We keep getting asked by inspection-tool builders for a wafer pre-aligner that sits beside their handling robot. The robot sets down a 200 or 300 mm wafer (0.13 kg at most) up to 5 mm off centre, with the notch anywhere. It wants it back within 4.5 s, centred to ±0.1 mm and with the notch within ±0.1° of the ordered angle. There must be no changeover between sizes. I expect 300 units a year. Aim for a build cost of about €4,500, and keep tooling under €10,000 in total.

The tool side is fixed. The deck has four M6 holes, 200 mm across by 303 mm along, and the wafer's underside must sit 172 mm above the deck. The robot's fork has a 75 mm gap in the middle and needs 10 mm free height under the wafer. We have 310 mm of width including the exhaust connection, 360 mm of length and 325 mm of height. One person has to lift it in, so 14 kg at most. You get 24 V at 5 A, house vacuum at -80 kPa on 6 mm tube, and an exhaust hose that slips over 38.1 mm tube. The host talks RS-232, RS-485 or parallel I/O, and has a two-channel stop circuit. All electrical and vacuum connections go on one face.

It's a clean room, so dust from the works must not reach the wafer, and the wafer must not hold a charge. A stop or a power cut must not let go of the wafer while the house vacuum is up. Customers also hate re-teaching after service, so taking the covers off shouldn't cost them a new calibration.

---

**One grip, two wafer sizes**

To find the centre and the notch I turn the wafer once with its edge in a light beam. The offset can then be removed in two ways. A turning chuck on one slide can do it if lift pins put the wafer down and the chuck takes it again. A turning chuck on two crossed slides does it without letting go. I budget the 200 mm case with 0.25 s of ramps per move: 50 mm to the beam at 100 mm/s takes 0.75 s, a full turn at 360°/s 1.25 s, half a turn for the notch 0.75 s and the way back 0.75 s. That is 3.5 s, and the last second has to cover gripping, computing and settling. Two more hand-overs would have to fit in there too, so I take the crossed slides.

The two sizes differ by 50 mm in radius. The post of a second sensor, 100 mm from the axis, would stand inside a 300 mm wafer's edge and block its way down. Instead the Y slide carries the chuck to a single beam, 150 mm from the axis at the loading station. Y runs from -58 to +7 mm and X ±7 mm. Limit sensors trip 1.2 mm before the bumpers, which leaves ±5.8 mm for the 5 mm correction.

After a correction the chuck itself stands 5 mm off the station's centre. A 56 mm chuck then reaches 33 mm out, inside the fork's 37.5 mm. Its recess, 54 mm across less 18 studs, is 2,230 mm², so -80 kPa holds the wafer with 179 N. Spinning up a 300 mm wafer takes 0.0015 kg m² × 25 rad/s² = 0.04 N m. Even if all the load sat on the inner studs, at 10.5 mm radius and a friction of 0.1, the grip would carry 0.19 N m.

**Three axes under 172 mm**

The Y carriage lies only 12 mm above the base plate, on 12 mm miniature rails. The 18 mm body of its ball nut doesn't fit under there, and a drive in line behind the slide would add 96 mm of motor and block to a 324 mm base. So the screw runs beside the carriage. X repeats the arrangement on 9 mm rails.

Between the X carriage's top, at 49 mm, and the top of the spindle bearings, at 142.5, I have 93.5 mm. The bearing pair takes 37.5 and the vacuum union with the encoder 28. A 40 mm motor in line doesn't fit, and it would need a hollow shaft. It stands beside the spindle, shaft down, and drives it 4:1 by a toothed belt.

All three motors are the same NEMA 17 stepper, 900 a year of one part. The cost aim settles this: X and Y count steps from a home sensor and have no encoders. A full step is 4/200 = 0.02 mm on Y and 2/200 = 0.01 mm on X. Only the spindle gets an encoder, because each edge reading needs its angle. Its 2,500 lines give 10,000 counts, or 0.036°.

Y moves about 3.3 kg. At 0.4 m/s² that is 1.3 N, and I allow 10 N with guide drag and rotor inertia, against 80 N at full speed. X moves half the mass and has 350 N. The spindle needs its 0.04 N m plus seal drag and has 0.85 N m. The drives are far stronger than the work, so the stops matter more: urethane bumpers have to take a stall of up to 380 N on Y and 780 N on X, and dowels carry the nut brackets. On X that puts 780 N × 13.5 mm = 10.5 N m on a bumper's M6 screw and sleeve; whether they hold it is still to be worked out.

The spindle runs in two angular-contact bearings, 29.5 mm apart in a single bore. The chuck lies on a 25 mm flange ground together with the journals. One hollow M5 screw draws it down, and its mouth is the vacuum port.

**Keeping the works' dust below**

The spindle's 15 mm neck sweeps a slot 32 × 83 mm. A bellows or wiping seal would flex or rub right under the wafer, so I cover the slot with a plate that travels on the spindle housing, 1 mm below the slot plate. At the forward end this shutter would have to reach 74 mm behind the axis to close the slot. At the rear end it would then stand at y = 303, out through the rear wall, whose outer face is at 282. So it reaches back only 49 mm, and a second leaf on its own ball guide closes the rest. A buffer on the spindle deck pushes the leaf along.

A 40 mm fan draws air in through these gaps and out by the exhaust. Its outlet is a mitred elbow that points rearward, because a straight stub plus the hose's bend would use up the 310 mm of width.

The wafer's charge drains through a conductive PTFE coat on the aluminium chuck, its bare seat, the shaft and conductive bearing grease. Below the bearings, anodising would insulate. So the spindle housing, its deck and the X carriage are nickel-plated, and the housing's bearing bore stays bare. The flat loop has no place for an eighth line, but the encoder needs only eight of its cable's nine cores: two for supply and three pairs. The ninth is led out at the reader to a lug on the X carriage. It ends on the controller's 0 V, which the earth wire bonds to the base. The base is tapped after anodising, so that this wire's screw meets bare metal. The vacuum valve is normally open, so a power cut leaves the wafer held. The stop circuit's two relays cut only the motor supply.

**A sensor that comes back to its place**

Receiver and emitter sit on one post, on a pedestal screwed to the base, so the cover carries no optics apart from a window. The receiver must come off before the cover lifts. It returns on two 3 mm dowels, one in a hole and one in a slot, both 3.02 mm wide. It ends at 264 mm, and the height limit lets its cable leave upward.

**What 300 a year allows**

The tooling limit rules out die castings and a set of moulds. Base, walls, carriages and deck are milled from 6061, with inner corners to suit the cutter and matching seats cut in one set-up. Steel for the base and end walls would add about 6 kg. Covers are laser-cut 5052. The end walls are 10 mm plates that take the cover screws in their edges, so there are no corner posts. Shaft, spacers and pillars are turned from 303 stainless. The two drive blocks are identical, milled from C45 with motor pilot and bearing seat bored in line. The board tray and cable mast are bent from soft DC01; the tray has to take pressed-in nuts and standoffs.

I buy guides, screws, bearings, belt, encoder, union, edge sensor, valve, fan and connectors.

Seven lines cross the Y slide side by side as one flat loop between two clamps, rolling in a 64 mm high space. Three of them go on to the X carriage in free loops. Fifteen ties on screwed anchors hold the harness.

**Building and opening it**

The base comes first, with pedestal, Y slide, sensor post and Y drive. Then come the X slide, its drive and the mast. The spindle is built complete on its deck and lowered onto four pillars. Tray, end walls, cables, top rails, fan, cover and chuck follow, and the side panels close it. The fan hangs from a rail, so the right panel comes off without a wire. Changing the belt is the awkward job: the union's fork, its tube and the encoder reader must come off first.

**Against the brief**

- Both sizes without changeover, 5 mm offsets: met, with ±5.8 mm usable.
- 4.5 s: 3.5 s of motion on paper; to be tested.
- ±0.1 mm and ±0.1°: the slides' steps and the encoder's counts are fine enough, but the spindle's full step is 1.8/4 = 0.45°, so its driver divides each into 16 microsteps of 0.028°, and a lost step on X or Y goes unseen until the next homing, so the controller has to check both home sensors in every cycle. To be tested.
- Deck holes and 172 mm wafer height: met, with holes 200 × 303 mm apart and the chuck's face 172 mm above the mounting face.
- Fork: met, with 4.5 mm beside the shifted chuck and 12 mm under the wafer. The receiver overhangs a 300 mm wafer's edge, 17 mm up, so the fork has to bring the wafer in below it.
- Space: met in height, at about 291 mm with the cable loop. The unit is 277 mm wide with the elbow and 324 long without the host's plugs, but a 300 mm wafer turning 5 mm off centre makes that 316 and 398. Open: the buyer has to say whether the wafer may overhang, and whether the plugs fit in 57 mm before the front wall.
- Mass: I budget 12 kg against 14; met on that budget, to be weighed.
- Supply: met; motors 2.1 A, coils and pendant 0.5, 24 V devices 0.44 and logic 0.28 make at most 3.3 A of the 5 A, before converter losses. The main fuse is 3.15 A, so its rating has to be checked against the real loads before release.
- Vacuum, exhaust, host links and stop circuit: met by a 6 mm inlet, a 38.1 mm spout, a connector for each link and two relays in series, with all electrical and vacuum connections on the front.
- Wafer held through a stop or power cut: met while house vacuum lasts. There is no brake, so the angle can drift.
- Dust: to be tested. The X motor passes 3.2 mm from the fan's lower half and throttles it; if too little air is then drawn in, the fan has to sit 15 mm higher.
- Charge: the resistance from chuck face to base is to be tested. A 300 mm wafer 12 mm above the cover makes a capacitor of 8.85 pF/m × 0.0707 m² / 0.012 m = 52 pF, so even 1 GΩ in the path would drain it to 1% in 0.24 s.
- No new calibration after service: to be tested; the dowels leave 0.02 mm of play.
- Tooling under €10,000: no piece needs a mould or die; jigs not costed.
- €4,500: not costed. The common stepper, the open-loop slides and the repeated drive block serve it.

design.py (build123d, millimetres) builds the pieces and their assembly, and ends with product, the parts list, where each made piece names the folder of its shop programs. Its other words: bodies: what moves as one, the first standing still; joins: how the copies of a body hold; joints: a tree, each at 0 in the pose drawn; flexible: thin and springy; stops: copies that meet at the end of a range; couples: gears, screws, belts and cables; followers: pushed along until they touch; cables: drawn only; order: each copy with the way it comes from, and how far; show: about six seconds of the product at work; pushed: stays until it is moved on; in_place: wound, tied or threaded where it sits; yearly: how many are made in a year; spec: the ratings, loads, sizes and flows of such a product; aside: pushed off its place meanwhile; drives: what moves each axis; tools: tool points with their payload; unit: two parts of one bought reducer or screw. Part 1 of 4:

FILE: design.py
"""Vacuum-chuck pre-aligner for 200 and 300 mm wafers: base, Y slide, X slide, spindle."""

from math import cos, pi, radians, sin, tan
from typing import NamedTuple

from build123d import *


# ---------------------------------------------------------------- sizes
# Case. y runs from the connector face to the rear; heights count from the mounting face.
WIDTH, LENGTH, TOP = 230, 282, 160
BASE_T, BASE_W, BASE_R = 8, 232, 10
LEDGE = 21  # the same at the rear
COVER_T, PANEL_T = 3, 2.5
WALL_T, WALL_SKIN = 10, 2  # pocketed from behind
WALL_W, WALL_TOP = WIDTH - 2 * PANEL_T, TOP - COVER_T
MOUNT_X, LEVEL_PITCH, LOCATOR_X = 100, 10, -59
SPOT_FACE = (12, 0.3)  # left bare, so that the front left mounting screw earths the base
COVER_SCREW_X, PANEL_SCREW_Z = 102, (24, 137)
TOP_RAIL_W, TOP_RAIL_H, TOP_RAIL_SCREWS = 8, 15, (4, 11)
TOP_RAIL_L, TOP_RAIL_X = LENGTH - 2 * WALL_T, (WALL_W - TOP_RAIL_W) / 2
WALL_SCREW_X, WALL_DOWEL_X = (-100, 0, 100), (-50, 50)
CUTTER_R, LEAD_IN, SEAT_PLAY = 3, 0.5, 0.05

# Front: x, z, width and height of each cut-out
PENDANT_CUT = (57.5, 142, 54, 11)
IO_CUT = (57.5, 122.5, 54, 15)
SERIAL_CUT = (31, 103, 32, 15)
BUS_CUT = (69.5, 103, 31, 15)
POWER_CUT = (65, 51, 24, 17)
STOP_CUT = (69.5, 33, 33, 11)
SERVICE_CUT = (-48, 135.5, 9, 12)
SETTING_CUT = (67, 76.5, 38, 24)  # to the switches and both fuses, behind the switch plate
JACK_POSTS = {9: 25, 14: 23.6, 50: 46.5}  # pitch on the D-shell and the half-pitch sockets, by their ways
CUT_R = 1.1
SWITCH_PLATE, SWITCH_PLATE_T, SWITCH_PLATE_PITCH = (58, 29), 1.5, 48
INLET, INLET_D, INLET_PITCH = (103.5, 61.5), 11, 0.75
PANEL_BOARD_AT, PANEL_BOARD, PANEL_BOARD_Y = (51.5, 86), (87, 136), 8
PANEL_BOARD_HOLES = [(a, b) for a in (-38.5, 38.5) for b in (-63, 2, 63)]
LOCK_HOLES = [(x + s * JACK_POSTS[ways] / 2 - PANEL_BOARD_AT[0], z - PANEL_BOARD_AT[1])
              for ways, (x, z, _, _) in ((9, SERIAL_CUT), (14, BUS_CUT), (50, IO_CUT)) for s in (-1, 1)]  # for their board locks
BOARD_T, BOARD_R, BOARD_HOLE, BOARD_PLAY, LAND_R = 1.6, 3, 3.2, 0.5, 4.5
SERVICE_POCKET = (16, 19)
EARTHED_HOLE, EARTH_AT, LUG_T, LUG_L, LUG_D = PANEL_BOARD_HOLES[3], (56, 50), 0.7, 12, 3.4
AMP_AT, AMP, AMP_PITCH = (-65, 121), (50, 32, 50), 58

# Top
CHUCK_Y, WAFER_Z, BEAM_Y = 222, 172, 72
OPENING_W, OPENING_Y, OPENING_R = 65, (100, 251), 10
SLOT_W, SLOT_Y, SLOT_PLATE_T = 32, (155, 238), 2
SLOT_SCREW_X, SLOT_SCREW_Y = 40, (122, 224)
SLOT_PLATE_W, SLOT_PLATE_Y = 92, (94, 266)
WINDOW_W, WINDOW_Y, COVER_GAP = 33, 83, 1.5
GAUGE_AT, GAUGE, GAUGE_CUT = (80, 46), 30, 31

# Edge sensor
PEDESTAL_W, PEDESTAL_Y, PEDESTAL_TOP, PEDESTAL_CORNER, CHANNEL_W = 64, (28, 56), 185, 3, 46
POST_W, POST_T, POST_Y, POST_TOP, POST_CORNER = 32, 16, 44, 270, 6
POST_FOOT = 66
POST_SCREWS = [(9.5, 180), (-9.5, 162), (9.5, 76), (-9.5, 76)]
POST_DOWEL_Z = (72, 150)
HEAD_W, HEAD_D, HEAD_Z, HEAD_SCREW_Z = 31, 31, (189, 264), (220.5, 260.5)
EMITTER_Z, EMITTER_SCREW_Z, GLASS = (84, 150), (98, 138), (43, 27, 2)
HEAD_PIN_Z, EMITTER_PIN_Z = (198, 250), (146, 90)  # each has a pin in a hole near its window, and one in a slot
KEY_HOLE_D = 8
HEAD_PLUG_Y, HEAD_PLUG_H, HEAD_CABLE, TIE_AT = 75, 12, 5.5, (51.5, 218)
GROMMET_AT, GROMMET = ((POST_W + CHANNEL_W) / 4, TIE_AT[0], TOP), ((CHANNEL_W - POST_W) / 2, 9, 10)

# Exhaust
EXHAUST_AT, FLANGE, FLANGE_T, FLANGE_PITCH, FLANGE_CORNER = (142, 81), 50, 5, 42, 2
DUCT_D, DUCT_WALL, DUCT_OUT, DUCT_BACK = 38.1, 1.2, 27, 54
DUCT_SETBACK, DUCT_PLAY = 1, 0.2
# The fan hangs from the right top rail, so that the panel comes off with no wire on it. The panel's foam ring seals it
FAN, FAN_T, FAN_PITCH, FAN_HOLE, FAN_SUNK = 40, 10, 32, 35, 3.2
FAN_GAP, GASKET_D, GASKET_T = 1.3, 41, 2
FAN_X = WALL_W / 2 - FAN_GAP - FAN_T  # its inlet face
HANGER_X, HANGER_T = TOP_RAIL_X - TOP_RAIL_W / 2, 7
HANGER_BAR_Z, HANGER_STRAP_Y, HANGER_PAD_Z, HANGER_PITCH = (92, 106), (139, 157), (141, 156), 10

# Slides. Places on the carriages count from the spindle's axis
Y_RANGE, X_RANGE = (-58, 7), (-7, 7)
PLATE_T, RAIL_SEAT = 10, 1


class Guide(NamedTuple):
    """A miniature rail with its block."""
    w: float
    h: float
    length: float
    pitch: float
    count: int
    block: tuple  # length, width, height over the rail's foot
    gap: float  # under the block
    holes: tuple  # pitch along and across
    thread: float  # depth in the block
    sunk: float  # of the rail's counterbores


Y_GUIDE = Guide(12, 8, 195, 25, 8, (34.7, 27, 13), 3, (15, 20), 3.5, 4.5)
X_GUIDE = Guide(9, 6.5, 95, 20, 5, (28.9, 20, 10), 2, (10, 15), 3, 3.5)
Y_RAIL_X, Y_RAIL_Y, Y_BLOCK_V = 34, 173.5, (-66, 21.5)
X_RAIL_V, X_BLOCK_U = 20, 16
Y_DECK_Z = BASE_T - RAIL_SEAT + Y_GUIDE.block[2]  # underside of the Y carriage
Y_DECK_TOP = Y_DECK_Z + PLATE_T
X_DECK_Z = Y_DECK_TOP - RAIL_SEAT + X_GUIDE.block[2]
X_DECK_TOP = X_DECK_Z + PLATE_T
Y_PLATE_U, Y_PLATE_V, Y_STOP_V = (-61, 58), (-87, 41), 27
X_PLATE_U, X_PLATE_V, X_STOP_U = 44, (-40, 32), 36
STOP_NOTCH, BUMPER_D, BUMPER_H = 16, 14, 18
FLAG_W, FLAG_T, FLAG_FOOT, FLAG_OUT, FLAG_DROP, FLAG_NOTCH = 16, 1, 8.5, 7.5, 11.5, (2, 5.5)
Y_FLAG_V, Y_FLAG_SEAT, X_FLAG_U = -33.5, 3, -36
X_EARTH_AT = (21, 5)  # the lug that drains the wafer's charge
TRIP = 1.2  # a limit sensor trips so far ahead of its bumper

# Screw drives: y runs from the motor's face along the screw
MOTOR, MOTOR_L, MOTOR_PITCH, MOTOR_PILOT, MOTOR_SHAFT, MOTOR_SHAFT_L = 42, 40, 31, 22, 5, 18
AXIS_H, BLOCK_W, BLOCK_L, BLOCK_H, BLOCK_WALL, BLOCK_FLOOR = 25, 44, 56, 47, 8, 5
BOSS_W, BOSS_L, BOSS_H, BOSS_LIP_D = 24, 14, 40, 14
THRUST = (6, 17, 6)  # bore, outside, width
BEARING_Y = BLOCK_L - BOSS_L
SHOULDER_Y = BEARING_Y + 2 * THRUST[2]
NIP = 0.3  # the outer rings stand so far out of their seat, so that the retainer clamps them at any width tolerance
BOSS_Y = BEARING_Y + NIP
RETAINER, RETAINER_T, RETAINER_PITCH, RETAINER_RELIEF = 32, 5, 17, 18  # its screws stand close round the outer ring; the relief clears the locknut
RETAINER_R = 10  # its round corners let a straight driver pass to the motor's screws
COLLAR_D, COLLAR_L, SHOULDER_L, FINE_NUT_FLATS, FINE_NUT_H, FINE_PITCH = 9, 4, 4, 12, 5, 0.75
SCREW_END_Y, SCREW_END_L, SCREW_THREAD_L = 26, 7, 7
COUPLING_D, COUPLING_L, COUPLING_Y, COUPLING_SCREWS = 16, 20, 12, (3, 17)
COUPLING_HUB, COUPLING_RELIEF = 6.3, 6  # each shaft ends within its hub; the flexure between the hubs is bored clear


class Screw(NamedTuple):
    """A ball screw with its flanged nut."""
    d: float
    lead: float
    length: float
    nut: tuple  # diameter, length
    flange: tuple  # diameter, across the flats, thickness
    pitch: float  # of the flange's holes


class Bracket(NamedTuple):
    """Joins a ball nut to its carriage by an arm that is dowelled on."""
    half: float  # width at the nut
    reach: float  # from the screw to the arm's far side
    height: float
    arm: tuple  # its ends along the screw, from the nut's flange


Y_SCREW = Screw(8, 4, 114, (18, 22), (31, 20, 6), 25)
X_SCREW = Screw(6, 2, 42, (13, 16), (26, 14, 4), 20)
Y_DRIVE_AT, X_DRIVE_V = (-89, 54), -64
Y_NUT_V, X_NUT_U, BRACKET_T = -20, -27, 16
NUT_PLAY = 0.6  # a nut finds its own place in the bracket: its screws are tightened last, with the nut run up to the bearings
Y_BRACKET, X_BRACKET = Bracket(16.5, 28, 22, (-30, 14)), Bracket(15, 33, 18, (-52, 0))
ARM_W, ARM_SCREW, ARM_DOWEL = 9, 4.5, 13  # a screw and a dowel stand so far from each end; the dowels take the stall force and its moment
Y_EAR_U, Y_EAR_V = Y_DRIVE_AT[0] + Y_BRACKET.reach - ARM_W, tuple(Y_NUT_V + end for end in Y_BRACKET.arm)
TAIL = (6, 15, 5)
TAIL_W, TAIL_T, TAIL_H, TAIL_BOSS, TAIL_FOOT = 40, 10, 37, 22, 6
TAIL_Y = Y_DRIVE_AT[1] + SHOULDER_Y + SHOULDER_L + Y_SCREW.length

# Spindle
PILLAR_D, PILLAR_AT, PILLAR_SEAT = 12, (35, 25), 1
DECK_Z, DECK_T, DECK_U, DECK_V = 100, 8, (-80, 45), 33
DECK_TOP = DECK_Z + DECK_T
PILLAR_L = DECK_Z - X_DECK_TOP + 2 * PILLAR_SEAT
BELT_PITCH, BELT_W, BELT_T, BELT_Z, TEETH, BELT_CENTRES, TENSION = 2, 6, 0.6, 89, (20, 80), 56.8, 1
BEARING, BEARING_Z = (12, 28, 8), (105, 134.5)
HOUSING_Z, HOUSING_TOP, JOURNAL_TOP = 102, 148, BEARING_Z[1] + BEARING[2]
HOUSING_D, SPIGOT_D, SPIGOT_PLAY, HOUSING_LIP_D = 44, 36, 0.03, 24
HOUSING_FLANGE_D, HOUSING_FLANGE_T, HOUSING_PCD = 62, 6, 53
RING_D, RING_PITCH, RING_H = 30, 1, 5  # this nut clamps the outer rings at any width tolerance
RING_BORE, RING_RELIEF, RING_CORNER, RING_PCD = 18, 0.5, 0.6, 23
UNDERCUT_D, UNDERCUT_Z = 30.4, (JOURNAL_TOP - 1, JOURNAL_TOP + 1)
CAP_PCD, CAP_BORE = 36, 16
SHAFT_Z, SHAFT_D, NECK_D = 71, 12, 15
SHAFT_FOOT_D, SHAFT_FOOT_L = 10, 8.5
RELIEF_D, RELIEF_Z = 10.4, (86.5, 88.5)
KEY, KEY_L, KEY_Z, KEY_DEPTH = 4, 8, 93, 2.5
TABLE_D, TABLE_T, NOSE_D, NOSE_L = 25, 3, 10, 4.5  # the chuck lies on this flange, which is ground with the journals; the nose only centres it
PIN_D, PIN_L, PIN_R = 2, 6, 9.5
SEAL_CORD, SEAL_SEAT = 1.5, (13.8, 1.2)
SPACER_D, SPACER_PLAY = 16, 0.1
PULLEY_Z, PULLEY_H, LOCKNUT_D, LOCKNUT_H = 87.5, 10.5, 22, 5.4
DISC_Z, DISC_D, DISC_T = 72, 50.8, 0.8
READER_U, READER_W, READER_Z, READER_SCREW = (19, 42), 26, (67, 77.5), (36, 9)
READER_SPACER_D = 7
UNION, UNION_Z, UNION_PORT_Z, UNION_PLAY = 12, (51.5, 66), 59, 0.3
FORK_W, FORK_V, FORK_T, FORK_SCREW = 24, (-6, 32), 5, (4, 27)
CHUCK_D, CHUCK_T, CHUCK_RIM, CHUCK_PORT = 56, 6, 1, 5
CHUCK_RECESS, CHUCK_HUB_L, CHUCK_SOCKET, CHUCK_PLAY = 0.5, 5, 4.8, 0.03
CHUCK_Z = WAFER_Z - CHUCK_T - CHUCK_HUB_L
TABLE_Z, SHAFT_TOP = CHUCK_Z - TABLE_T, CHUCK_Z + NOSE_L
DRAW_D, DRAW_L, DRAW_PLAIN, DRAW_BORE = 5, 9, 2, 2.2  # the hollow screw that draws the chuck down; its mouth is the port
DRAW_HEAD, DRAW_SOCKET, DRAW_SUNK = (7, 3), (3, 2.6), 3.6
STUD_D, STUD_RINGS = 2, ((10.5, 6, 30), (18.5, 12, 0))  # radius, count, first angle

# Shutters. The first lies on the spindle housing and travels with it. The second, a leaf, shuts the slot behind it: it hangs on a ball guide
# on the rear wall and touches neither the first nor the cover. A buffer moves it by two fingers
SHUTTER_W, SHUTTER_V, SHUTTER_T = 50, (-76, 49), 6
SHUTTER_TONGUE, SHUTTER_TAIL = (-24, 3), (6, 3)  # root and thickness
LEAF_X, LEAF_L, LEAF_T, LEAF_GAP = (-20, 36), 32, 2, 1
LEAF_V, LEAF_STROKE, LEAF_SPARE = 9, 28, 2  # its edge while it is pushed back, its travel, its room beyond the bumpers
LEAF_Y, LEAF_Z = CHUCK_Y + Y_RANGE[1] + LEAF_V, HOUSING_TOP + SHUTTER_TAIL[1] + LEAF_GAP
LEAF_RANGE, LEAF_IDLE = (-LEAF_STROKE - LEAF_SPARE, LEAF_SPARE), Y_RANGE[1] - Y_RANGE[0] - LEAF_STROKE
PAD_X, PAD_Z, LEAF_ARM_X = (33, 72), (147.5, 151), (33, 50)
BUFFER_D, BUFFER_H, BUFFER_STUD, BUFFER_U, BUFFER_POST_D, BUFFER_POST_L = 8, 8, 6, 41, 7, 30
FINGER_T, FINGER_Z, FINGER_Y = 3, 141, BUFFER_D / 2 - LEAF_V
FINGERS = [(y, y + FINGER_T) for y in (FINGER_Y - LEAF_IDLE - BUFFER_D - FINGER_T, FINGER_Y)]
LEAF_GUIDE = X_GUIDE._replace(length=62, count=3)
CORBEL_X, CORBEL_Z = 60, PAD_Z[0] - LEAF_GUIDE.block[2]  # the bracket's rail seat
CORBEL_W, CORBEL_L, CORBEL_H, CORBEL_LIP, CORBEL_SCREW, CORBEL_DOWELS = 12, LENGTH - WALL_T - LEAF_Y - LEAF_RANGE[0], 26, (4, 13), 14, (5, 22)
RECESS_W, RECESS_D, RECESS_Z = 100, 8, HOUSING_TOP - 1.5  # in the rear wall

# Tray and boards
SHEET_T, SHEET_R = 2, 2
BEND = SHEET_T + SHEET_R
TRAY_X, TRAY_TOP, TRAY_BACK = 68, 138, LENGTH - WALL_T - BEND
TRAY_LEG, TRAY_SKIRT = (26, 76), (195, 30)
TRAY_WAIST, TRAY_SHOULDER, FOOT_L, EAR_L = 84, (42, 78), 20, 16
EAR_Z, STANDOFF_L = (45, 125), 8
DRIVER, DRIVER_Y, DRIVER_Z = (38, 50), (92, 133, 174), 111
DRIVER_HOLES = [(a, b) for a in (-15, 15) for b in (-21, 21)]
CONTROLLER, CONTROLLER_AT = (68, 104), (232, 84)
CONTROLLER_HOLES = [(a, b) for a in (-30, 30) for b in (-48, 48)]
VALVE_AT, VALVE = (39, 18), (18, 24, 56)

# Seven lines cross the Y slide as one flat loop, its bend to the front. It rolls between the mast's bridge and the tray's roof,
# and the cheeks of its two clamps guide it at the sides
LANES, LANE_GAP = (3.5, 4, 2, 2, 2, 4, 3.5), 0.2  # spindle motor, encoder, three sensor leads, vacuum, X motor
LOOP_X, LOOP_W = 47.5, sum(LANES) + len(LANES) * LANE_GAP
LOOP_L, MOVING_MOUTH, FIXED_MOUTH = 165, 139, 113  # each line is marked so long between the mouths of the clamps, within 5
LOOP_BEND = (2.19, 0.83)  # length and depth of a line's bend between two plates, as shares of its height
CLAMP, CLAMP_PITCH = (36, 8, 6.5), 29
CHEEK_L, CHEEK_T, CHEEK_R = 21, 3, 1.5
GROOVE_SHARE = 0.9  # a groove is shallower than its line, which it grips
ROOF_Z, ROOF_Y, ROOF_L = 144, (76, FIXED_MOUTH + CLAMP[1]), TRAY_X - SHEET_R - LOOP_X + CLAMP[0] / 2
MAST_T, MAST_R, MAST_FOOT_L, MAST_FOOT_Y, MAST_SCREW_Y = 3, 3, 12, (135, 158), (140, 151)
MAST_X, MAST_BEND = Y_PLATE_U[0], MAST_T + MAST_R
BRIDGE_Z, BRIDGE_Y, TONGUE_Y = Y_DECK_TOP + BLOCK_H + MAST_T, (156, 180), 102

# Cable ties on screwed anchors
ANCHOR, ANCHOR_FLOOR, ANCHOR_SCREW, ANCHOR_NECK = (8, 16, 5), 2, 7.5, 5  # its screw stands so far along the lines from its tie
TIE_W, TIE_T, TIE_Z = 2.5, 1, 3
BUNDLES = {"Lead tie": (4.4, 3.8), "Pair tie": (6.5, 3.5), "Loop tie": (8, 4), "Trunk tie": (8, 9.5), "Filter tie": (13, 13)}  # width and height of what each holds
FRONT_RUN_Y, SIDE_RUN_X, TRUNK_X, RAIL_RUN_Z = 19, 104, 107.5, 147
FILTER_D, FILTER_L, FILTER_Y = 13, 36, 94

# Plugs on the boards: kind, place on the board, turn. On one board, plugs are of one kind only where their ways are the same
PLUGS = {**{f"PH{ways}": (2 * ways + 1.9, 4.5, 8, ways, 2) for ways in (2, 3, 4, 6, 8, 9)},  # length, width, height, ways a row, pitch
         **{f"XH{ways}": (2.5 * ways + 2.4, 5.8, 9.8, ways, 2.5) for ways in (3, 4)}, "PHD30": (31.9, 5, 8.8, 15, 2)}
DRIVER_PLUGS = {"link": ("PH8", 0, -18, 0), "motor": ("XH4", 0, 17, 0)}
CONTROLLER_PLUGS = {
    "x minus": ("PH3", -20, 46, 0), "x home": ("PH3", -10.5, 46, 0), "x plus": ("PH3", -1, 46, 0), "encoder": ("PH9", 15, 46, 0),
    "x link": ("PH8", -29, 30, 90), "y link": ("PH8", -29, 9, 90), "theta link": ("PH8", -29, -12, 90),
    "y plus": ("PH3", -20, -46, 0), "y home": ("PH3", -10.5, -46, 0), "y minus": ("PH3", -1, -46, 0), "amplifier": ("PH6", 12, -46, 0),
    "fan": ("XH3", -29, -28, 90), "valve": ("PH2", -29, -38, 90), "gauge": ("PH4", 29, -35, 90),
    "panel": ("PHD30", 28, 14, 90), "power": ("XH4", 28, -20, 90)}
PANEL_PLUGS = {"panel": ("PHD30", 14, 3, 0), "power": ("XH4", 27, -6, 0)}  # on its rear side

# ---------------------------------------------------------------- holes
UP, DOWN, LEFT, RIGHT, FRONT, REAR = (0, 0, 1), (0, 0, -1), (-1, 0, 0), (1, 0, 0), (0, -1, 0), (0, 1, 0)
PITCH = {2.5: 0.45, 3: 0.5, 4: 0.7, 5: 0.8, 6: 1}
TAP_DRILL = {2.5: 2.05, 3: 2.5, 4: 3.3, 5: 4.2, 6: 5}
CLEARANCE = {2.5: 2.9, 3: 3.4, 4: 4.5, 5: 5.5, 6: 6.6}
COUNTERBORE = {3: 6, 4: 8, 5: 9.5}
COUNTERSINK = {3: 6.72}
CLINCH = {3: (4.2, 6.3, 1.5), 4: (5.4, 7.9, 2)}  # hole, body, height
STANDOFF_D, DOWEL_D, DOWEL_L = 4.2, 3, 8
PIN_PLAY, PIN_SLOT_L = 0.02, 4.5  # the slot for the second dowel of a pair
PIN_SLOT_W = DOWEL_D + PIN_PLAY
LOW, MID, HIGH = Align.MIN, Align.CENTER, Align.MAX
ON_FLOOR = (MID, MID, LOW)


class Holes(NamedTuple):
    """A pattern of equal holes: their mouths, and the way that they run."""
    name: str
    kind: str
    d: float
    at: list
    way: tuple
    depth: float
    blind: bool = False
    head_d: float = 0
    head_depth: float = 0  # of a counterbore; a countersink has none


def tapped(name, m, at, way, depth, blind=False):
    return Holes(name, "tap", m, at, way, depth, blind)


def reamed(name, at, way, depth, blind=False):
    return Holes(name, "ream", DOWEL_D, at, way, depth, blind)


def located(name, at, way, depth, blind=False):
    """For pairs of dowels that are pressed into another piece: a reamed hole for the first, and a slot for the second."""
    return Holes(name, "locate", DOWEL_D, at, way, depth, blind)


def holes_and_slots(pairs):
    """The reamed holes, and each slot's mouth with its direction. It points at its hole, and so takes up the scatter of the dowels' distance."""
    firsts, seconds = pairs.at[::2], pairs.at[1::2]
    return pairs._replace(kind="ream", at=firsts), [(at, Vector(hole) - Vector(at)) for hole, at in zip(firsts, seconds)]


def passing(name, m, at, way, depth, sunk=0):
    return Holes(name, "drill", CLEARANCE[m], at, way, depth, False, COUNTERBORE[m] if sunk else 0, sunk)


def countersunk(name, m, at, way, depth):
    return Holes(name, "drill", CLEARANCE[m], at, way, depth, False, COUNTERSINK[m])


def clinched(name, m, at, way, depth):
    """For self-clinching nuts on the far side of a sheet."""
    return Holes(name, "drill", CLINCH[m][0], at, way, depth)


def pilot(holes):
    """Diameter and depth of the drilling that comes before a tap or reamer."""
    d, more = (TAP_DRILL[holes.d], 2.5 * PITCH[holes.d]) if holes.kind == "tap" else (round(holes.d - 0.2, 1), 0.7)
    return d, holes.depth + more * holes.blind


def grid(x, y, z=0, about=(0, 0)):
    return [(about[0] + a * x / 2, about[1] + b * y / 2, z) for a in (-1, 1) for b in (-1, 1)]


def circle_of(pcd, z, first=45, count=4):
    return [(pcd / 2 * cos(radians(first + k * 360 / count)), pcd / 2 * sin(radians(first + k * 360 / count)), z) for k in range(count)]


def level(points, z):
    return [(p[0], p[1], z) for p in points]


def seen(frames, points, origin=(0, 0, 0)):
    """Where points of the pieces in these frames lie, counted from an origin."""
    return [tuple(round(c, 3) for c in (f * Pos(p)).position - Vector(origin)) for f in frames for p in points]


def rail_holes(g):
    return [((k - (g.count - 1) / 2) * g.pitch, 0, g.h) for k in range(g.count)]


def sensor_places(span):
    """Minus limit, home and plus limit, from the flag's middle."""
    return span[0] - FLAG_W / 2 + TRIP, 0, span[1] + FLAG_W / 2 - TRIP


# Where the units stand
ON_Y, ON_X, ON_DECK = (0, CHUCK_Y, Y_DECK_Z), (0, CHUCK_Y, X_DECK_Z), (0, CHUCK_Y, DECK_Z)
WALLS = [Location(), Location((0, LENGTH, 0), (0, 0, 180))]
SIDES = [Plane((s * WALL_W / 2, LENGTH / 2, 0), (0, s, 0), (s, 0, 0)).location for s in (1, -1)]
Y_DRIVE = Location((*Y_DRIVE_AT, BASE_T))
X_DRIVE = Location((Y_PLATE_U[1], CHUCK_Y + X_DRIVE_V, Y_DECK_TOP), (0, 0, 90))
DRIVES = [Y_DRIVE, X_DRIVE]
Y_NUT = Location((Y_DRIVE_AT[0], CHUCK_Y + Y_NUT_V, BASE_T + AXIS_H))
X_NUT = Location((X_NUT_U, CHUCK_Y + X_DRIVE_V, Y_DECK_TOP + AXIS_H), (0, 0, 90))
TAIL_AT = Location((Y_DRIVE_AT[0], TAIL_Y, BASE_T))
Y_RAILS = [Location((s * Y_RAIL_X, Y_RAIL_Y, BASE_T - RAIL_SEAT), (0, 0, 90)) for s in (-1, 1)]
Y_BLOCKS = [Location((s * Y_RAIL_X, CHUCK_Y + v, BASE_T - RAIL_SEAT), (0, 0, 90)) for s in (-1, 1) for v in Y_BLOCK_V]
X_RAILS = [Location((0, CHUCK_Y + s * X_RAIL_V, Y_DECK_TOP - RAIL_SEAT)) for s in (-1, 1)]
X_BLOCKS = [rail * Pos(s * X_BLOCK_U, 0, 0) for rail in X_RAILS for s in (-1, 1)]
FLAGS = [Location((Y_PLATE_U[1], CHUCK_Y + Y_FLAG_V, Y_DECK_TOP - Y_FLAG_SEAT), (0, 0, -90)), Location((X_FLAG_U, CHUCK_Y + X_PLATE_V[0], X_DECK_TOP), (0, 0, 180))]
Y_SENSORS = [Location((Y_PLATE_U[1] + FLAG_OUT, CHUCK_Y + Y_FLAG_V + s, BASE_T), (0, 0, -90)) for s in sensor_places(Y_RANGE)]
X_SENSORS = [Location((X_FLAG_U + s, CHUCK_Y + X_PLATE_V[0] - FLAG_OUT, Y_DECK_TOP), (0, 0, 180)) for s in sensor_places(X_RANGE)]
Y_BUMPERS = [Pos(0, CHUCK_Y + Y_RANGE[0] + Y_PLATE_V[0] - BUMPER_D / 2, BASE_T), Pos(0, CHUCK_Y + Y_RANGE[1] + Y_STOP_V + BUMPER_D / 2, BASE_T)]
X_BUMPERS = [Pos(end + s * (X_STOP_U + BUMPER_D / 2), CHUCK_Y, Y_DECK_TOP) for end, s in zip(X_RANGE, (-1, 1))]
SPINDLE_MOTOR = Location((-BELT_CENTRES, CHUCK_Y, DECK_TOP), (0, 180, 0))
SPINDLE_STATOR = SPINDLE_MOTOR * Rot(0, 0, 90)  # its plug faces the deck's end
PEDESTAL_AT = Pos(0, POST_Y, 0)
LEAF_AT, CORBEL_AT = Pos(0, LEAF_Y, 0), Pos(CORBEL_X, LENGTH - WALL_T, CORBEL_Z)
LEAF_BLOCK = Location((CORBEL_X, LEAF_Y + LEAF_L / 2, CORBEL_Z), (0, 0, 90))
LEAF_RAIL = Pos(0, sum(LEAF_RANGE) / 2, 0) * LEAF_BLOCK
TRAY_AT = Pos(TRAY_X, 0, 0)
RAILS = [Pos(s * TOP_RAIL_X, LENGTH / 2, WALL_TOP) for s in (-1, 1)]
SWITCH_PLATE_AT = Location((SETTING_CUT[0], 0, SETTING_CUT[1]), (90, 0, 0))
PANEL_BOARD_PLACE = Location((PANEL_BOARD_AT[0], PANEL_BOARD_Y + BOARD_T, PANEL_BOARD_AT[1]), (90, 0, 0))
DRIVER_PLACES = [Plane((TRAY_X + STANDOFF_L, y, DRIVER_Z), REAR, RIGHT).location for y in DRIVER_Y]
CONTROLLER_PLACE = Plane((TRAY_X + STANDOFF_L, *CONTROLLER_AT), REAR, RIGHT).location
CLAMPS = [Pos(LOOP_X, MOVING_MOUTH, BRIDGE_Z), Location((LOOP_X, FIXED_MOUTH, ROOF_Z), (0, 180, 0))]
VALVE_PLACE = Pos(TRAY_X + SHEET_T, *VALVE_AT)
EXHAUST = (EXHAUST_AT[0] - LENGTH / 2, EXHAUST_AT[1])  # on the right panel
FLANGE_PLACE = SIDES[0] * Pos(*EXHAUST, PANEL_T)
FAN_PLACE = SIDES[0] * Pos(*EXHAUST, -FAN_GAP) * Rot(0, 180, 0)


class Hold(NamedTuple):
    """A cable tie on its anchor: the place under the tie, the way to the anchor's screw, and the way out of the piece that carries it."""
    tie: str
    on: str
    at: tuple
    along: tuple
    out: tuple

    @property
    def place(self):
        return Plane(self.at, Vector(self.along).cross(Vector(self.out)), self.out).location


HOLDS = {
    "front left": Hold("Pair tie", "Base plate", (-20, FRONT_RUN_Y, BASE_T), RIGHT, UP),
    "front right": Hold("Pair tie", "Base plate", (72, FRONT_RUN_Y, BASE_T), LEFT, UP),
    "side front": Hold("Pair tie", "Base plate", (SIDE_RUN_X, 55, BASE_T), FRONT, UP),
    "side rear": Hold("Pair tie", "Base plate", (SIDE_RUN_X, 160, BASE_T), FRONT, UP),
    "pedestal": Hold("Trunk tie", "Pedestal", (-PEDESTAL_W / 2, 48, 80), DOWN, LEFT),
    "X carriage": Hold("Loop tie", "X carriage", (-32, CHUCK_Y + 2, X_DECK_TOP), RIGHT, UP),
    "deck": Hold("Lead tie", "Spindle deck", (DECK_U[0], CHUCK_Y - ANCHOR_SCREW, DECK_Z + DECK_T / 2), REAR, LEFT),
    "mast": Hold("Lead tie", "Cable mast", (MAST_X + MAST_T, 159, 52), UP, RIGHT),
    "bridge front": Hold("Lead tie", "Cable mast", (-50, 161, BRIDGE_Z), RIGHT, UP),
    "bridge rear": Hold("Loop tie", "Cable mast", (-50, 173, BRIDGE_Z), RIGHT, UP),
    "trunk front": Hold("Trunk tie", "Right top rail", (TRUNK_X, 82, WALL_TOP - TOP_RAIL_H), REAR, DOWN),
    "trunk rear": Hold("Trunk tie", "Right top rail", (TRUNK_X, 200, WALL_TOP - TOP_RAIL_H), REAR, DOWN),
    "filter": Hold("Filter tie", "Right top rail", (HANGER_X, FILTER_Y, RAIL_RUN_Z), REAR, LEFT),
    "rail": Hold("Loop tie", "Right top rail", (HANGER_X, 202, RAIL_RUN_Z), FRONT, LEFT),
    "links": Hold("Pair tie", "Fan bracket", (HANGER_X - HANGER_T, 153, 116), FRONT, LEFT)}


def anchor_holes(piece, way, depth, blind=True, origin=(0, 0, 0)):
    """For the anchors on one face of a piece."""
    frames = [hold.place for hold in HOLDS.values() if hold.on == piece and Vector(hold.out) == -Vector(way)]
    return tapped("Tie anchors", 3, seen(frames, [(0, ANCHOR_SCREW, 0)], origin), way, depth, blind)


# Holes of bought units
SENSOR_HOLES = passing("Sensor", 3, [(6, s * 4, 2) for s in (-1, 1)], DOWN, 2)
BUMPER_HOLES = passing("Bumper", 6, [(0, 0, BUMPER_H)], DOWN, BUMPER_H)
FAN_HOLES = passing("Fan", 3, grid(FAN_PITCH, FAN_PITCH), UP, FAN_T, FAN_SUNK)
FAN_SCREWS = FAN_HOLES._replace(at=[p for p in FAN_HOLES.at if p[1] > 0])  # the upper two; the X motor passes the lower ones
ANCHOR_HOLE = passing("Anchor", 3, [(0, ANCHOR_SCREW, ANCHOR[2])], DOWN, ANCHOR[2], ANCHOR[2] - ANCHOR_FLOOR)
VALVE_HOLES = passing("Valve", 3, [(VALVE[0], s * 8, 34) for s in (-1, 1)], LEFT, VALVE[0])
AMP_HOLES = passing("Amplifier", 3, [(s * AMP_PITCH / 2, 3, 0) for s in (-1, 1)], FRONT, 3)
READER_HOLES = passing("Reader", 3, [(READER_SCREW[0], s * READER_SCREW[1], READER_Z[0]) for s in (-1, 1)], UP, READER_Z[1] - READER_Z[0])

# Holes of made pieces
FLAG_HOLES = passing("Flag", 3, [(s * 4, -4.5, FLAG_T) for s in (-1, 1)], DOWN, FLAG_T)
CLAMP_HOLES = passing("Clamp", 3, [(s * CLAMP_PITCH / 2, CLAMP[1] / 2, CLAMP[2]) for s in (-1, 1)], DOWN, CLAMP[2])
RETAINER_HOLES = tapped("Retainer", 3, grid(RETAINER_PITCH, RETAINER_PITCH, RETAINER_T), DOWN, RETAINER_T)
RETAINER_BORE = Holes("Bore", "drill", BOSS_LIP_D, [(0, 0, 0)], UP, RETAINER_T, False, RETAINER_RELIEF)
FLANGE_HOLES = passing("Flange", 3, grid(FLANGE_PITCH, FLANGE_PITCH, FLANGE_T), DOWN, FLANGE_T)
SWITCH_PLATE_HOLES = passing("Plate", 3, [(s * SWITCH_PLATE_PITCH / 2, 0, SWITCH_PLATE_T) for s in (-1, 1)], DOWN, SWITCH_PLATE_T)
SHUTTER_HOLES = [countersunk(name, 3, [p for p in circle_of(CAP_PCD, z) if p[1] * side > 0], DOWN, z) for name, side, z in (("Front", -1, SHUTTER_T), ("Rear", 1, SHUTTER_TAIL[1]))]
LEAF_HOLES = passing("Block", 3, level(seen([LEAF_BLOCK], grid(*LEAF_GUIDE.holes), LEAF_AT.position), PAD_Z[1]), DOWN, PAD_Z[1] - PAD_Z[0])
FORK_HOLES = passing("Fork", 3, [(s * FORK_SCREW[0], FORK_SCREW[1], FORK_T) for s in (-1, 1)], DOWN, FORK_T)
TAIL_HOLES = passing("Feet", 4, [(s * (TAIL_W / 2 - 4.5), 0, TAIL_FOOT) for s in (-1, 1)], DOWN, TAIL_FOOT)
RING_HOLES = Holes("Pin spanner", "drill", 2.5, circle_of(RING_PCD, RING_H, 0, 2), DOWN, 2.5, True)
PIN_SEAT = Holes("Pin", "ream", PIN_D, [(0, PIN_R, CHUCK_Z)], DOWN, TABLE_T)
PIN_HOLE = Holes("Pin", "drill", PIN_D + 0.1, [(0, PIN_R, 0)], UP, PIN_L - TABLE_T + 0.5, True)
DRAW_HOLE = Holes("Screw", "drill", CLEARANCE[DRAW_D], [(0, 0, WAFER_Z - CHUCK_Z)], DOWN, WAFER_Z - CHUCK_Z, False, DRAW_HEAD[0] + 0.2, DRAW_SUNK)
DRAW_THREAD = tapped("Chuck screw", DRAW_D, [(0, 0, SHAFT_TOP)], DOWN, 8)
UNION_THREAD = tapped("Union", 5, [(0, 0, SHAFT_Z)], UP, 8)
PILLAR_HOLES = [tapped("Foot", 4, [(0, 0, 0)], UP, 10, True), tapped("Head", 4, [(0, 0, PILLAR_L)], DOWN, 11, True)]
READER_SPACER_HOLES = [tapped("Foot", 3, [(0, 0, 0)], UP, 7, True), tapped("Head", 3, [(0, 0, DECK_Z - READER_Z[1])], DOWN, 7, True)]
BUFFER_POST_HOLES = [tapped("Foot", 3, [(0, 0, 0)], UP, 9, True), tapped("Head", 3, [(0, 0, BUFFER_POST_L)], DOWN, 7, True)]
TOP_RAIL_HOLES = [tapped("End", 3, [(0, s * TOP_RAIL_L / 2, -z) for z in TOP_RAIL_SCREWS], (0, -s, 0), 8, True) for s in (-1, 1)]
HANGER_HOLES = dict(
    rail=tapped("Rail", 3, [(HANGER_X, sum(HANGER_STRAP_Y) / 2 + s * HANGER_PITCH / 2, WALL_TOP - TOP_RAIL_H / 2) for s in (-1, 1)], LEFT, HANGER_T),
    fan=tapped("Fan", 3, seen([FAN_PLACE], level(FAN_SCREWS.at, FAN_T)), LEFT, FAN_X - HANGER_X + HANGER_T),
    anchor=anchor_holes("Fan bracket", RIGHT, FAN_X - HANGER_X + HANGER_T, False))
RIGHT_RAIL_HOLES = dict(
    bracket=passing("Fan bracket", 3, seen([Pos(TOP_RAIL_W, 0, 0)], HANGER_HOLES["rail"].at, RAILS[1].position), LEFT, TOP_RAIL_W, 3.3),
    inner=anchor_holes("Right top rail", RIGHT, TOP_RAIL_W, False, RAILS[1].position),
    under=anchor_holes("Right top rail", UP, 7, True, RAILS[1].position))

BLOCK_HOLES = dict(
    feet=passing("Feet", 4, [(s * 17.5, y, BLOCK_FLOOR) for s in (-1, 1) for y in (18, 48)], DOWN, BLOCK_FLOOR),
    dowels=located("Dowels", [(s * 17.5, 33, BLOCK_FLOOR) for s in (-1, 1)], DOWN, BLOCK_FLOOR),
    motor=passing("Motor", 3, [(x, 0, AXIS_H + z) for x, z, _ in grid(MOTOR_PITCH, MOTOR_PITCH)], REAR, BLOCK_WALL),
    bridge=tapped("Bridge", 3, [(0, BLOCK_WALL / 2, BLOCK_H)], DOWN, 6, True),
    retainer=passing("Retainer", 3, [(x, BLOCK_L, AXIS_H + z) for x, z, _ in RETAINER_HOLES.at], FRONT, BOSS_L - NIP))
Y_BRACKET_SEAT, X_BRACKET_SEAT = Y_DECK_TOP - BASE_T - AXIS_H, X_DECK_TOP - Y_DECK_TOP - AXIS_H


def bracket_holes(b, foot_z, screw):
    x, (front, rear) = b.reach - ARM_W / 2, b.arm
    return dict(nut=tapped("Nut", 3, [(s * screw.pitch / 2, 0, 0) for s in (-1, 1)], FRONT, 8, True),
                foot=passing("Foot", 4, [(x, y, b.height / 2) for y in (front + ARM_SCREW, rear - ARM_SCREW)], DOWN, b.height / 2 - foot_z),
                dowels=located("Dowels", [(x, y, foot_z) for y in (front + ARM_DOWEL, rear - ARM_DOWEL)], UP, DOWEL_L / 2 + 1, True))


Y_BRACKET_HOLES, X_BRACKET_HOLES = bracket_holes(Y_BRACKET, Y_BRACKET_SEAT, Y_SCREW), bracket_holes(X_BRACKET, X_BRACKET_SEAT, X_SCREW)
CORBEL_HOLES = dict(
    rail=tapped("Rail", 3, level(seen([LEAF_RAIL], rail_holes(LEAF_GUIDE), CORBEL_AT.position), 0), DOWN, 7, True),
    wall=tapped("Wall", 4, [(0, 0, -CORBEL_SCREW)], FRONT, 8, True),
    dowels=reamed("Dowels", [(0, 0, -z) for z in CORBEL_DOWELS], FRONT, DOWEL_L / 2, True))
HOUSING_HOLES = dict(
    flange=passing("Flange", 4, circle_of(HOUSING_PCD, DECK_TOP + HOUSING_FLANGE_T), DOWN, HOUSING_FLANGE_T),
    cap=tapped("Shutter", 3, circle_of(CAP_PCD, HOUSING_TOP), DOWN, 8, True))
PILLARS = grid(2 * PILLAR_AT[0], 2 * PILLAR_AT[1])
MOTOR_SLOTS = grid(MOTOR_PITCH, MOTOR_PITCH, 0, (-BELT_CENTRES, 0))
DECK_HOLES = dict(
    pillars=passing("Pillars", 4, level(PILLARS, DECK_T), DOWN, DECK_T, 4.2),
    housing=tapped("Housing", 4, circle_of(HOUSING_PCD, DECK_T), DOWN, DECK_T),
    reader=passing("Reader", 3, level(READER_HOLES.at, DECK_T), DOWN, DECK_T),
    post=passing("Shutter post", 3, [(BUFFER_U, 0, 0)], UP, DECK_T))
DECK_END_HOLE = anchor_holes("Spindle deck", RIGHT, 7, True, ON_DECK)
MAST_HOLES = dict(
    foot=passing("Foot", 3, [(MAST_X + MAST_BEND + MAST_FOOT_L / 2, y, Y_DECK_TOP + MAST_T) for y in MAST_SCREW_Y], DOWN, MAST_T),
    block=countersunk("Drive block", 3, level(seen([X_DRIVE], BLOCK_HOLES["bridge"].at), BRIDGE_Z), DOWN, MAST_T),
    clamp=tapped("Clamp", 3, seen(CLAMPS[:1], level(CLAMP_HOLES.at, 0)), DOWN, MAST_T),
    bridge=anchor_holes("Cable mast", DOWN, MAST_T, False),
    web=anchor_holes("Cable mast", LEFT, MAST_T, False))
TRAY_HOLES = dict(
    foot=passing("Foot", 4, [(16, y, BASE_T + SHEET_T) for y in (TRAY_LEG[0] + 8, TRAY_LEG[1] - 8)], DOWN, SHEET_T),
    ear=clinched("Ear", 4, [(12, LENGTH - WALL_T, z) for z in (EAR_Z[0] + 10, EAR_Z[1] - 10)], FRONT, SHEET_T),
    clamp=passing("Clamp", 3, seen(CLAMPS[1:], level(CLAMP_HOLES.at, -SHEET_T), TRAY_AT.position), DOWN, SHEET_T),
    valve=clinched("Valve", 3, seen([VALVE_PLACE], [(0, y, z) for _, y, z in VALVE_HOLES.at], TRAY_AT.position), LEFT, SHEET_T),
    standoffs=Holes("Standoffs", "drill", STANDOFF_D, [(0, y, z) for _, y, z in seen(DRIVER_PLACES, DRIVER_HOLES) + seen([CONTROLLER_PLACE], CONTROLLER_HOLES)], RIGHT, SHEET_T))
X_CARRIAGE_HOLES = dict(
    blocks=passing("Blocks", 3, level(seen(X_BLOCKS, grid(*X_GUIDE.holes), ON_X), PLATE_T), DOWN, PLATE_T, 4.5),
    pillars=passing("Pillars", 4, PILLARS, UP, PLATE_T, 4.2),
    m3=tapped("Fork, flag and earth", 3, level(FORK_HOLES.at + seen(FLAGS[1:], FLAG_HOLES.at, ON_X) + [X_EARTH_AT], PLATE_T), DOWN, 7, True),
    anchor=anchor_holes("X carriage", DOWN, 7, True, ON_X),
    m4=tapped("Bracket", 4, level(seen([X_NUT], X_BRACKET_HOLES["foot"].at, ON_X), PLATE_T), DOWN, PLATE_T),
    dowels=reamed("Dowels", level(seen([X_NUT], X_BRACKET_HOLES["dowels"].at, ON_X), PLATE_T), DOWN, DOWEL_L / 2, True))
Y_CARRIAGE_HOLES = dict(
    blocks=passing("Blocks", 3, level(seen(Y_BLOCKS, grid(*Y_GUIDE.holes), ON_Y), PLATE_T), DOWN, PLATE_T, 5),
    m3=tapped("Rails, sensors, flag and mast", 3, level(seen(X_RAILS, rail_holes(X_GUIDE), ON_Y) + seen(X_SENSORS, SENSOR_HOLES.at, ON_Y) + seen(FLAGS[:1], FLAG_HOLES.at, ON_Y)
                                                        + seen([Location()], MAST_HOLES["foot"].at, ON_Y), PLATE_T), DOWN, PLATE_T),
    m4=tapped("Drive and bracket", 4, level(seen([X_DRIVE], BLOCK_HOLES["feet"].at, ON_Y) + seen([Y_NUT], Y_BRACKET_HOLES["foot"].at, ON_Y), PLATE_T), DOWN, PLATE_T),
    m6=tapped("Bumpers", 6, level(seen(X_BUMPERS, BUMPER_HOLES.at, ON_Y), PLATE_T), DOWN, PLATE_T),
    dowels=reamed("Dowels", level(seen([X_DRIVE], BLOCK_HOLES["dowels"].at, ON_Y) + seen([Y_NUT], Y_BRACKET_HOLES["dowels"].at, ON_Y), PLATE_T), DOWN, DOWEL_L / 2, True))
POST_HOLES = dict(
    head=passing("Head", 4, [(0, 0, z) for z in HEAD_SCREW_Z], REAR, POST_T, 4.5),
    emitter=passing("Emitter", 4, [(0, 0, z) for z in EMITTER_SCREW_Z], REAR, POST_T, 4.5),
    dowels=located("Dowels", [(0, 0, z) for z in POST_DOWEL_Z], REAR, DOWEL_L / 2 + 1, True),
    pedestal=passing("Pedestal", 3, [(x, POST_T, z) for x, z in POST_SCREWS], FRONT, POST_T, 3.5))
POST_PINS, POST_SLOTS = ([(0, POST_T, heights[k]) for heights in (HEAD_PIN_Z, EMITTER_PIN_Z)] for k in (0, 1))
POST_PIN_HOLES = reamed("Sensor pins", POST_PINS, FRONT, DOWEL_L / 2 + 1, True)._replace(d=PIN_SLOT_W)
WEB = POST_Y - PEDESTAL_Y[0]
PEDESTAL_HOLES = dict(
    post=tapped("Post", 3, [(x, 0, z) for x, z in POST_SCREWS], FRONT, WEB),
    post_dowels=reamed("Post dowels", POST_HOLES["dowels"].at, FRONT, DOWEL_L / 2, True),
    keys=Holes("To the emitter's screws", "drill", KEY_HOLE_D, POST_HOLES["emitter"].at, FRONT, WEB),
    anchor=anchor_holes("Pedestal", RIGHT, (PEDESTAL_W - CHANNEL_W) / 2, False, PEDESTAL_AT.position),
    base=tapped("Base", 5, [(s * 22, -WEB / 2, BASE_T) for s in (-1, 1)], UP, 15, True),
    base_dowels=reamed("Base dowels", [(s * 10, -WEB / 2, BASE_T) for s in (-1, 1)], UP, DOWEL_L / 2, True))
WALL_HOLES = dict(
    rails=passing("Top rails", 3, [(s * TOP_RAIL_X, 0, WALL_TOP - z) for s in (-1, 1) for z in TOP_RAIL_SCREWS], REAR, WALL_T, 3.3),
    base=tapped("Base", 4, [(x, WALL_T / 2, BASE_T) for x in WALL_SCREW_X], UP, 10, True),
    dowels=reamed("Dowels", [(x, WALL_T / 2, BASE_T) for x in WALL_DOWEL_X], UP, DOWEL_L / 2, True),
    cover=tapped("Cover", 3, [(s * COVER_SCREW_X, WALL_T / 2, WALL_TOP) for s in (-1, 1)], DOWN, 7, True),
    left=tapped("Left panel", 3, [(-WALL_W / 2, WALL_T / 2, z) for z in PANEL_SCREW_Z], RIGHT, 7, True),
    right=tapped("Right panel", 3, [(WALL_W / 2, WALL_T / 2, z) for z in PANEL_SCREW_Z], LEFT, 7, True))

FRONT_HOLES = dict(
    plate=clinched("Switch plate", 3, seen([SWITCH_PLATE_AT], level(SWITCH_PLATE_HOLES.at, 0)), REAR, WALL_SKIN),
    inlet=Holes("Inlet", "drill", INLET_D + 0.2, [(INLET[0], 0, INLET[1])], REAR, WALL_T),
    board=tapped("Panel board", 3, seen([PANEL_BOARD_PLACE], level(PANEL_BOARD_HOLES, BOARD_T)), FRONT, 5.2, True),
    amplifier=tapped("Amplifier", 3, [(AMP_AT[0] + x, WALL_T, AMP_AT[1]) for x, _, _ in AMP_HOLES.at], FRONT, 6, True))
REAR_HOLES = dict(
    tray=passing("Tray", 4, [(-TRAY_X - x, 0, z) for x, _, z in TRAY_HOLES["ear"].at], REAR, WALL_T, 6.5),
    bracket=passing("Shutter bracket", 4, [(-CORBEL_X, 0, CORBEL_Z - CORBEL_SCREW)], REAR, WALL_T, 4.5),
    dowels=located("Bracket dowels", [(-CORBEL_X, WALL_T, CORBEL_Z - z) for z in CORBEL_DOWELS], FRONT, DOWEL_L / 2 + 1, True))
MOUNTS = [(s * MOUNT_X, y, BASE_T) for s in (-1, 1) for y in (-LEDGE / 2, LENGTH + LEDGE / 2)]
LEVELLERS = [(x + s * LEVEL_PITCH, y, z) for x, y, z in MOUNTS for s in (-1, 1)]
BASE_HOLES = dict(
    mounts=passing("Mounting", 6, MOUNTS, DOWN, BASE_T),
    locators=reamed("Locating", [(LOCATOR_X, -LEDGE / 2, BASE_T), (LOCATOR_X, LENGTH + LEDGE / 2, BASE_T)], DOWN, BASE_T),
    m3=tapped("Rails, sensors and earth", 3, level(seen(Y_RAILS, rail_holes(Y_GUIDE)) + seen(Y_SENSORS, SENSOR_HOLES.at) + [EARTH_AT], BASE_T), DOWN, BASE_T),
    anchors=anchor_holes("Base plate", DOWN, BASE_T, False),
    m4=tapped("Levelling, drive and tray", 4, LEVELLERS + level(seen([Y_DRIVE], BLOCK_HOLES["feet"].at) + seen([TAIL_AT], TAIL_HOLES.at) + seen([TRAY_AT], TRAY_HOLES["foot"].at), BASE_T), DOWN, BASE_T),
    m6=tapped("Bumpers", 6, level(seen(Y_BUMPERS, BUMPER_HOLES.at), BASE_T), DOWN, BASE_T),
    seats=located("Walls and pedestal", seen(WALLS, WALL_HOLES["dowels"].at) + seen([PEDESTAL_AT], PEDESTAL_HOLES["base_dowels"].at), DOWN, DOWEL_L / 2 + 1, True),
    dowels=reamed("Dowels", level(seen([Y_DRIVE], BLOCK_HOLES["dowels"].at), BASE_T), DOWN, DOWEL_L / 2, True),
    walls=passing("Walls", 4, level(seen(WALLS, WALL_HOLES["base"].at), 0), UP, BASE_T, 4.3),
    pedestal=passing("Pedestal", 5, level(seen([PEDESTAL_AT], PEDESTAL_HOLES["base"].at), 0), UP, BASE_T, 5.2))
SLOT_SCREWS = [(s * SLOT_SCREW_X, y) for y in SLOT_SCREW_Y for s in (-1, 1)]
COVER_HOLES = dict(
    walls=countersunk("Walls", 3, level(seen(WALLS, WALL_HOLES["cover"].at), COVER_T), DOWN, COVER_T),
    slot=countersunk("Slot plate", 3, level(SLOT_SCREWS, COVER_T), DOWN, COVER_T))
SLOT_PLATE_HOLES = clinched("Cover", 3, level(SLOT_SCREWS, SLOT_PLATE_T), DOWN, SLOT_PLATE_T)
PANEL_HOLES = countersunk("Walls", 3, [(s * (LENGTH - WALL_T) / 2, z, PANEL_T) for s in (-1, 1) for z in PANEL_SCREW_Z], DOWN, PANEL_T)
EXHAUST_HOLES = clinched("Flange", 3, grid(FLANGE_PITCH, FLANGE_PITCH, PANEL_T, EXHAUST), DOWN, PANEL_T)


# ---------------------------------------------------------------- features
def mouths(holes, inward=0):
    """A frame at each hole, z pointing out of it."""
    return [Plane(Vector(p) + Vector(holes.way) * inward, z_dir=-Vector(holes.way)).location for p in holes.at]


def drill(*patterns):
    sunk = dict(align=(MID, MID, HIGH), mode=Mode.SUBTRACT)
    for holes in patterns:
        if holes.kind == "locate":
            holes, slots = holes_and_slots(holes)
            for at, along in slots:
                with BuildSketch(Plane(at, along, holes.way)) as s:
                    SlotOverall(PIN_SLOT_L, PIN_SLOT_W)
                extrude(s.sketch, holes.depth, dir=holes.way, mode=Mode.SUBTRACT)
        with Locations(*mouths(holes)):
            Cylinder(holes.d / 2, holes.depth, **sunk)
            if holes.blind and holes.kind != "drill":
                Cylinder(pilot(holes)[0] / 2, pilot(holes)[1], **sunk)
            if holes.head_depth:
                Cylinder(holes.head_d / 2, holes.head_depth, **sunk)
            elif holes.head_d:
                Cone(holes.d / 2, holes.head_d / 2, (holes.head_d - holes.d) / 2, **sunk)


def seat(at, way, d, depth, lead=LEAD_IN):
    """A bore with a lead-in chamfer."""
    with Locations(Plane(at, z_dir=-Vector(way))):
        Cylinder(d / 2, depth, align=(MID, MID, HIGH), mode=Mode.SUBTRACT)
        Cone(d / 2, d / 2 + lead, lead, align=(MID, MID, HIGH), mode=Mode.SUBTRACT)


def block(x, y, z, mode=Mode.ADD):
    """A box between pairs of coordinates; a single number is a width about the origin."""
    x, y, z = (sorted(v) if isinstance(v, tuple) else (-v / 2, v / 2) for v in (x, y, z))
    with Locations((x[0], y[0], z[0])):
        Box(x[1] - x[0], y[1] - y[0], z[1] - z[0], align=LOW, mode=mode)


def patch(x, y, r=0, mode=Mode.ADD):
    """The same for a rectangle in a sketch."""
    x, y = (sorted(v) if isinstance(v, tuple) else (-v / 2, v / 2) for v in (x, y))
    with Locations((sum(x) / 2, sum(y) / 2)):
        RectangleRounded(x[1] - x[0], y[1] - y[0], r, mode=mode) if r else Rectangle(x[1] - x[0], y[1] - y[0], mode=mode)


def cut_out(x, y, w, h, r=0):
    patch((x - w / 2, x + w / 2), (y - h / 2, y + h / 2), r)


def rod(d, z0, z1, mode=Mode.ADD):
    with Locations((0, 0, z0)):
        Cylinder(d / 2, z1 - z0, align=ON_FLOOR, mode=mode)


def hexagon(flats, z0, z1, mode=Mode.ADD, turn=0):
    with BuildSketch(Plane.XY.offset(z0)) as s:
        RegularPolygon(flats / 2, 6, major_radius=False, rotation=turn)
    extrude(s.sketch, z1 - z0, mode=mode)


def turned(*section):
    """Revolves a half section, given as (diameter, z), about z."""
    with BuildSketch(Plane.XZ) as s:
        Polygon(*[(d / 2, z) for d, z in section], align=None)
    revolve(Plane.XZ * s.sketch_local, Axis.Z)


def fold(at, outward, toward, width, leg, t=SHEET_T, r=SHEET_R):
    """A square bend with its leg. It starts on the sheet's inner face, at the middle of an edge."""
    plane = Plane(at, outward, Vector(outward).cross(Vector(toward)))
    with BuildSketch() as s:
        with Locations((0, r)):
            Circle(r + t)
            Circle(r, mode=Mode.SUBTRACT)
            Rectangle(r + t, r + t, align=(LOW, HIGH), mode=Mode.INTERSECT)
        if leg:
            patch((r, r + t), (r, r + leg))
    extrude(plane * s.sketch, width / 2, both=True)


def corners_at(sketch, points):
    return [v for v in sketch.vertices() if any(abs(v.X - x) + abs(v.Y - y) < 1e-6 for x, y in points)]


# ---------------------------------------------------------------- case
def make_base_plate():
    with BuildPart() as p:
        with BuildSketch():
            patch(BASE_W, (-LEDGE, LENGTH + LEDGE), BASE_R)
        extrude(amount=BASE_T)
        with BuildSketch(Plane.XY.offset(BASE_T)):  # rail seats
            for s in (-1, 1):
                cut_out(s * Y_RAIL_X, Y_RAIL_Y, Y_GUIDE.w + SEAT_PLAY, Y_GUIDE.length + 2 * CUTTER_R + 1, CUTTER_R + 0.5)
        extrude(amount=-RAIL_SEAT, mode=Mode.SUBTRACT)
        with Locations(MOUNTS[0]):
            rod(SPOT_FACE[0], -SPOT_FACE[1], 0, Mode.SUBTRACT)
        drill(*BASE_HOLES.values())
    return p.part


def make_front_wall():
    (cx, cz), (w, h) = PANEL_BOARD_AT, (v + 2 * BOARD_PLAY for v in PANEL_BOARD)
    with BuildPart() as p:
        block(WALL_W, (0, WALL_T), (BASE_T, WALL_TOP))
        with BuildSketch(Plane.XZ.offset(-WALL_T)):  # the panel board's bed
            cut_out(cx, cz, w, h, CUTTER_R + BOARD_PLAY)
        extrude(amount=WALL_T - PANEL_BOARD_Y, mode=Mode.SUBTRACT)
        with BuildSketch(Plane.XZ.offset(-WALL_T)) as room:  # room for the connectors, between six lands
            cut_out(cx, cz, w, h)
            for a, b in PANEL_BOARD_HOLES:
                x, z = cx + a, cz + b
                ends = (z - LAND_R - 9 * (b < -h / 4), z + LAND_R + 9 * (b > h / 4))
                patch((x - LAND_R - 9 * (a < 0), x + LAND_R + 9 * (a > 0)), ends, CUTTER_R, Mode.SUBTRACT)
            fillet([v for v in room.vertices() if abs(abs(v.X - cx) - w / 2) < 1e-6 or abs(abs(v.Y - cz) - h / 2) < 1e-6], CUTTER_R + BOARD_PLAY)
            cut_out(*SERVICE_CUT[:2], *SERVICE_POCKET, CUTTER_R + BOARD_PLAY)
        extrude(amount=WALL_T - WALL_SKIN, mode=Mode.SUBTRACT)
        with BuildSketch(Plane.XZ) as cuts:
            for cut in (PENDANT_CUT, IO_CUT, SERIAL_CUT, BUS_CUT, POWER_CUT, STOP_CUT, SERVICE_CUT, SETTING_CUT):
                cut_out(*cut)
            patch((POWER_CUT[0] - POWER_CUT[2] / 2, POWER_CUT[0] + POWER_CUT[2] / 2), (STOP_CUT[1], POWER_CUT[1]))
            fillet(cuts.vertices(), CUT_R)
        extrude(amount=-WALL_SKIN, mode=Mode.SUBTRACT)
        drill(*WALL_HOLES.values(), *FRONT_HOLES.values())
    return p.part


def make_rear_wall():
    with BuildPart() as p:
        block(WALL_W, (0, WALL_T), (BASE_T, WALL_TOP))
        with BuildSketch(Plane.XZ.offset(-WALL_T)):  # room for the shutter's tail
            patch(RECESS_W, (RECESS_Z, WALL_TOP + WALL_T), CUTTER_R + 1.25)
        extrude(amount=RECESS_D, mode=Mode.SUBTRACT)
        drill(*WALL_HOLES.values(), *REAR_HOLES.values())
    return p.part


def top_rail():
    block(TOP_RAIL_W, TOP_RAIL_L, (-TOP_RAIL_H, 0))
    drill(*TOP_RAIL_HOLES)


def make_top_rail():
    with BuildPart() as p:
        top_rail()
    return p.part


def make_right_top_rail():  # it also carries the fan, the filter and the upper harness
    with BuildPart() as p:
        top_rail()
        drill(*RIGHT_RAIL_HOLES.values())
    return p.part
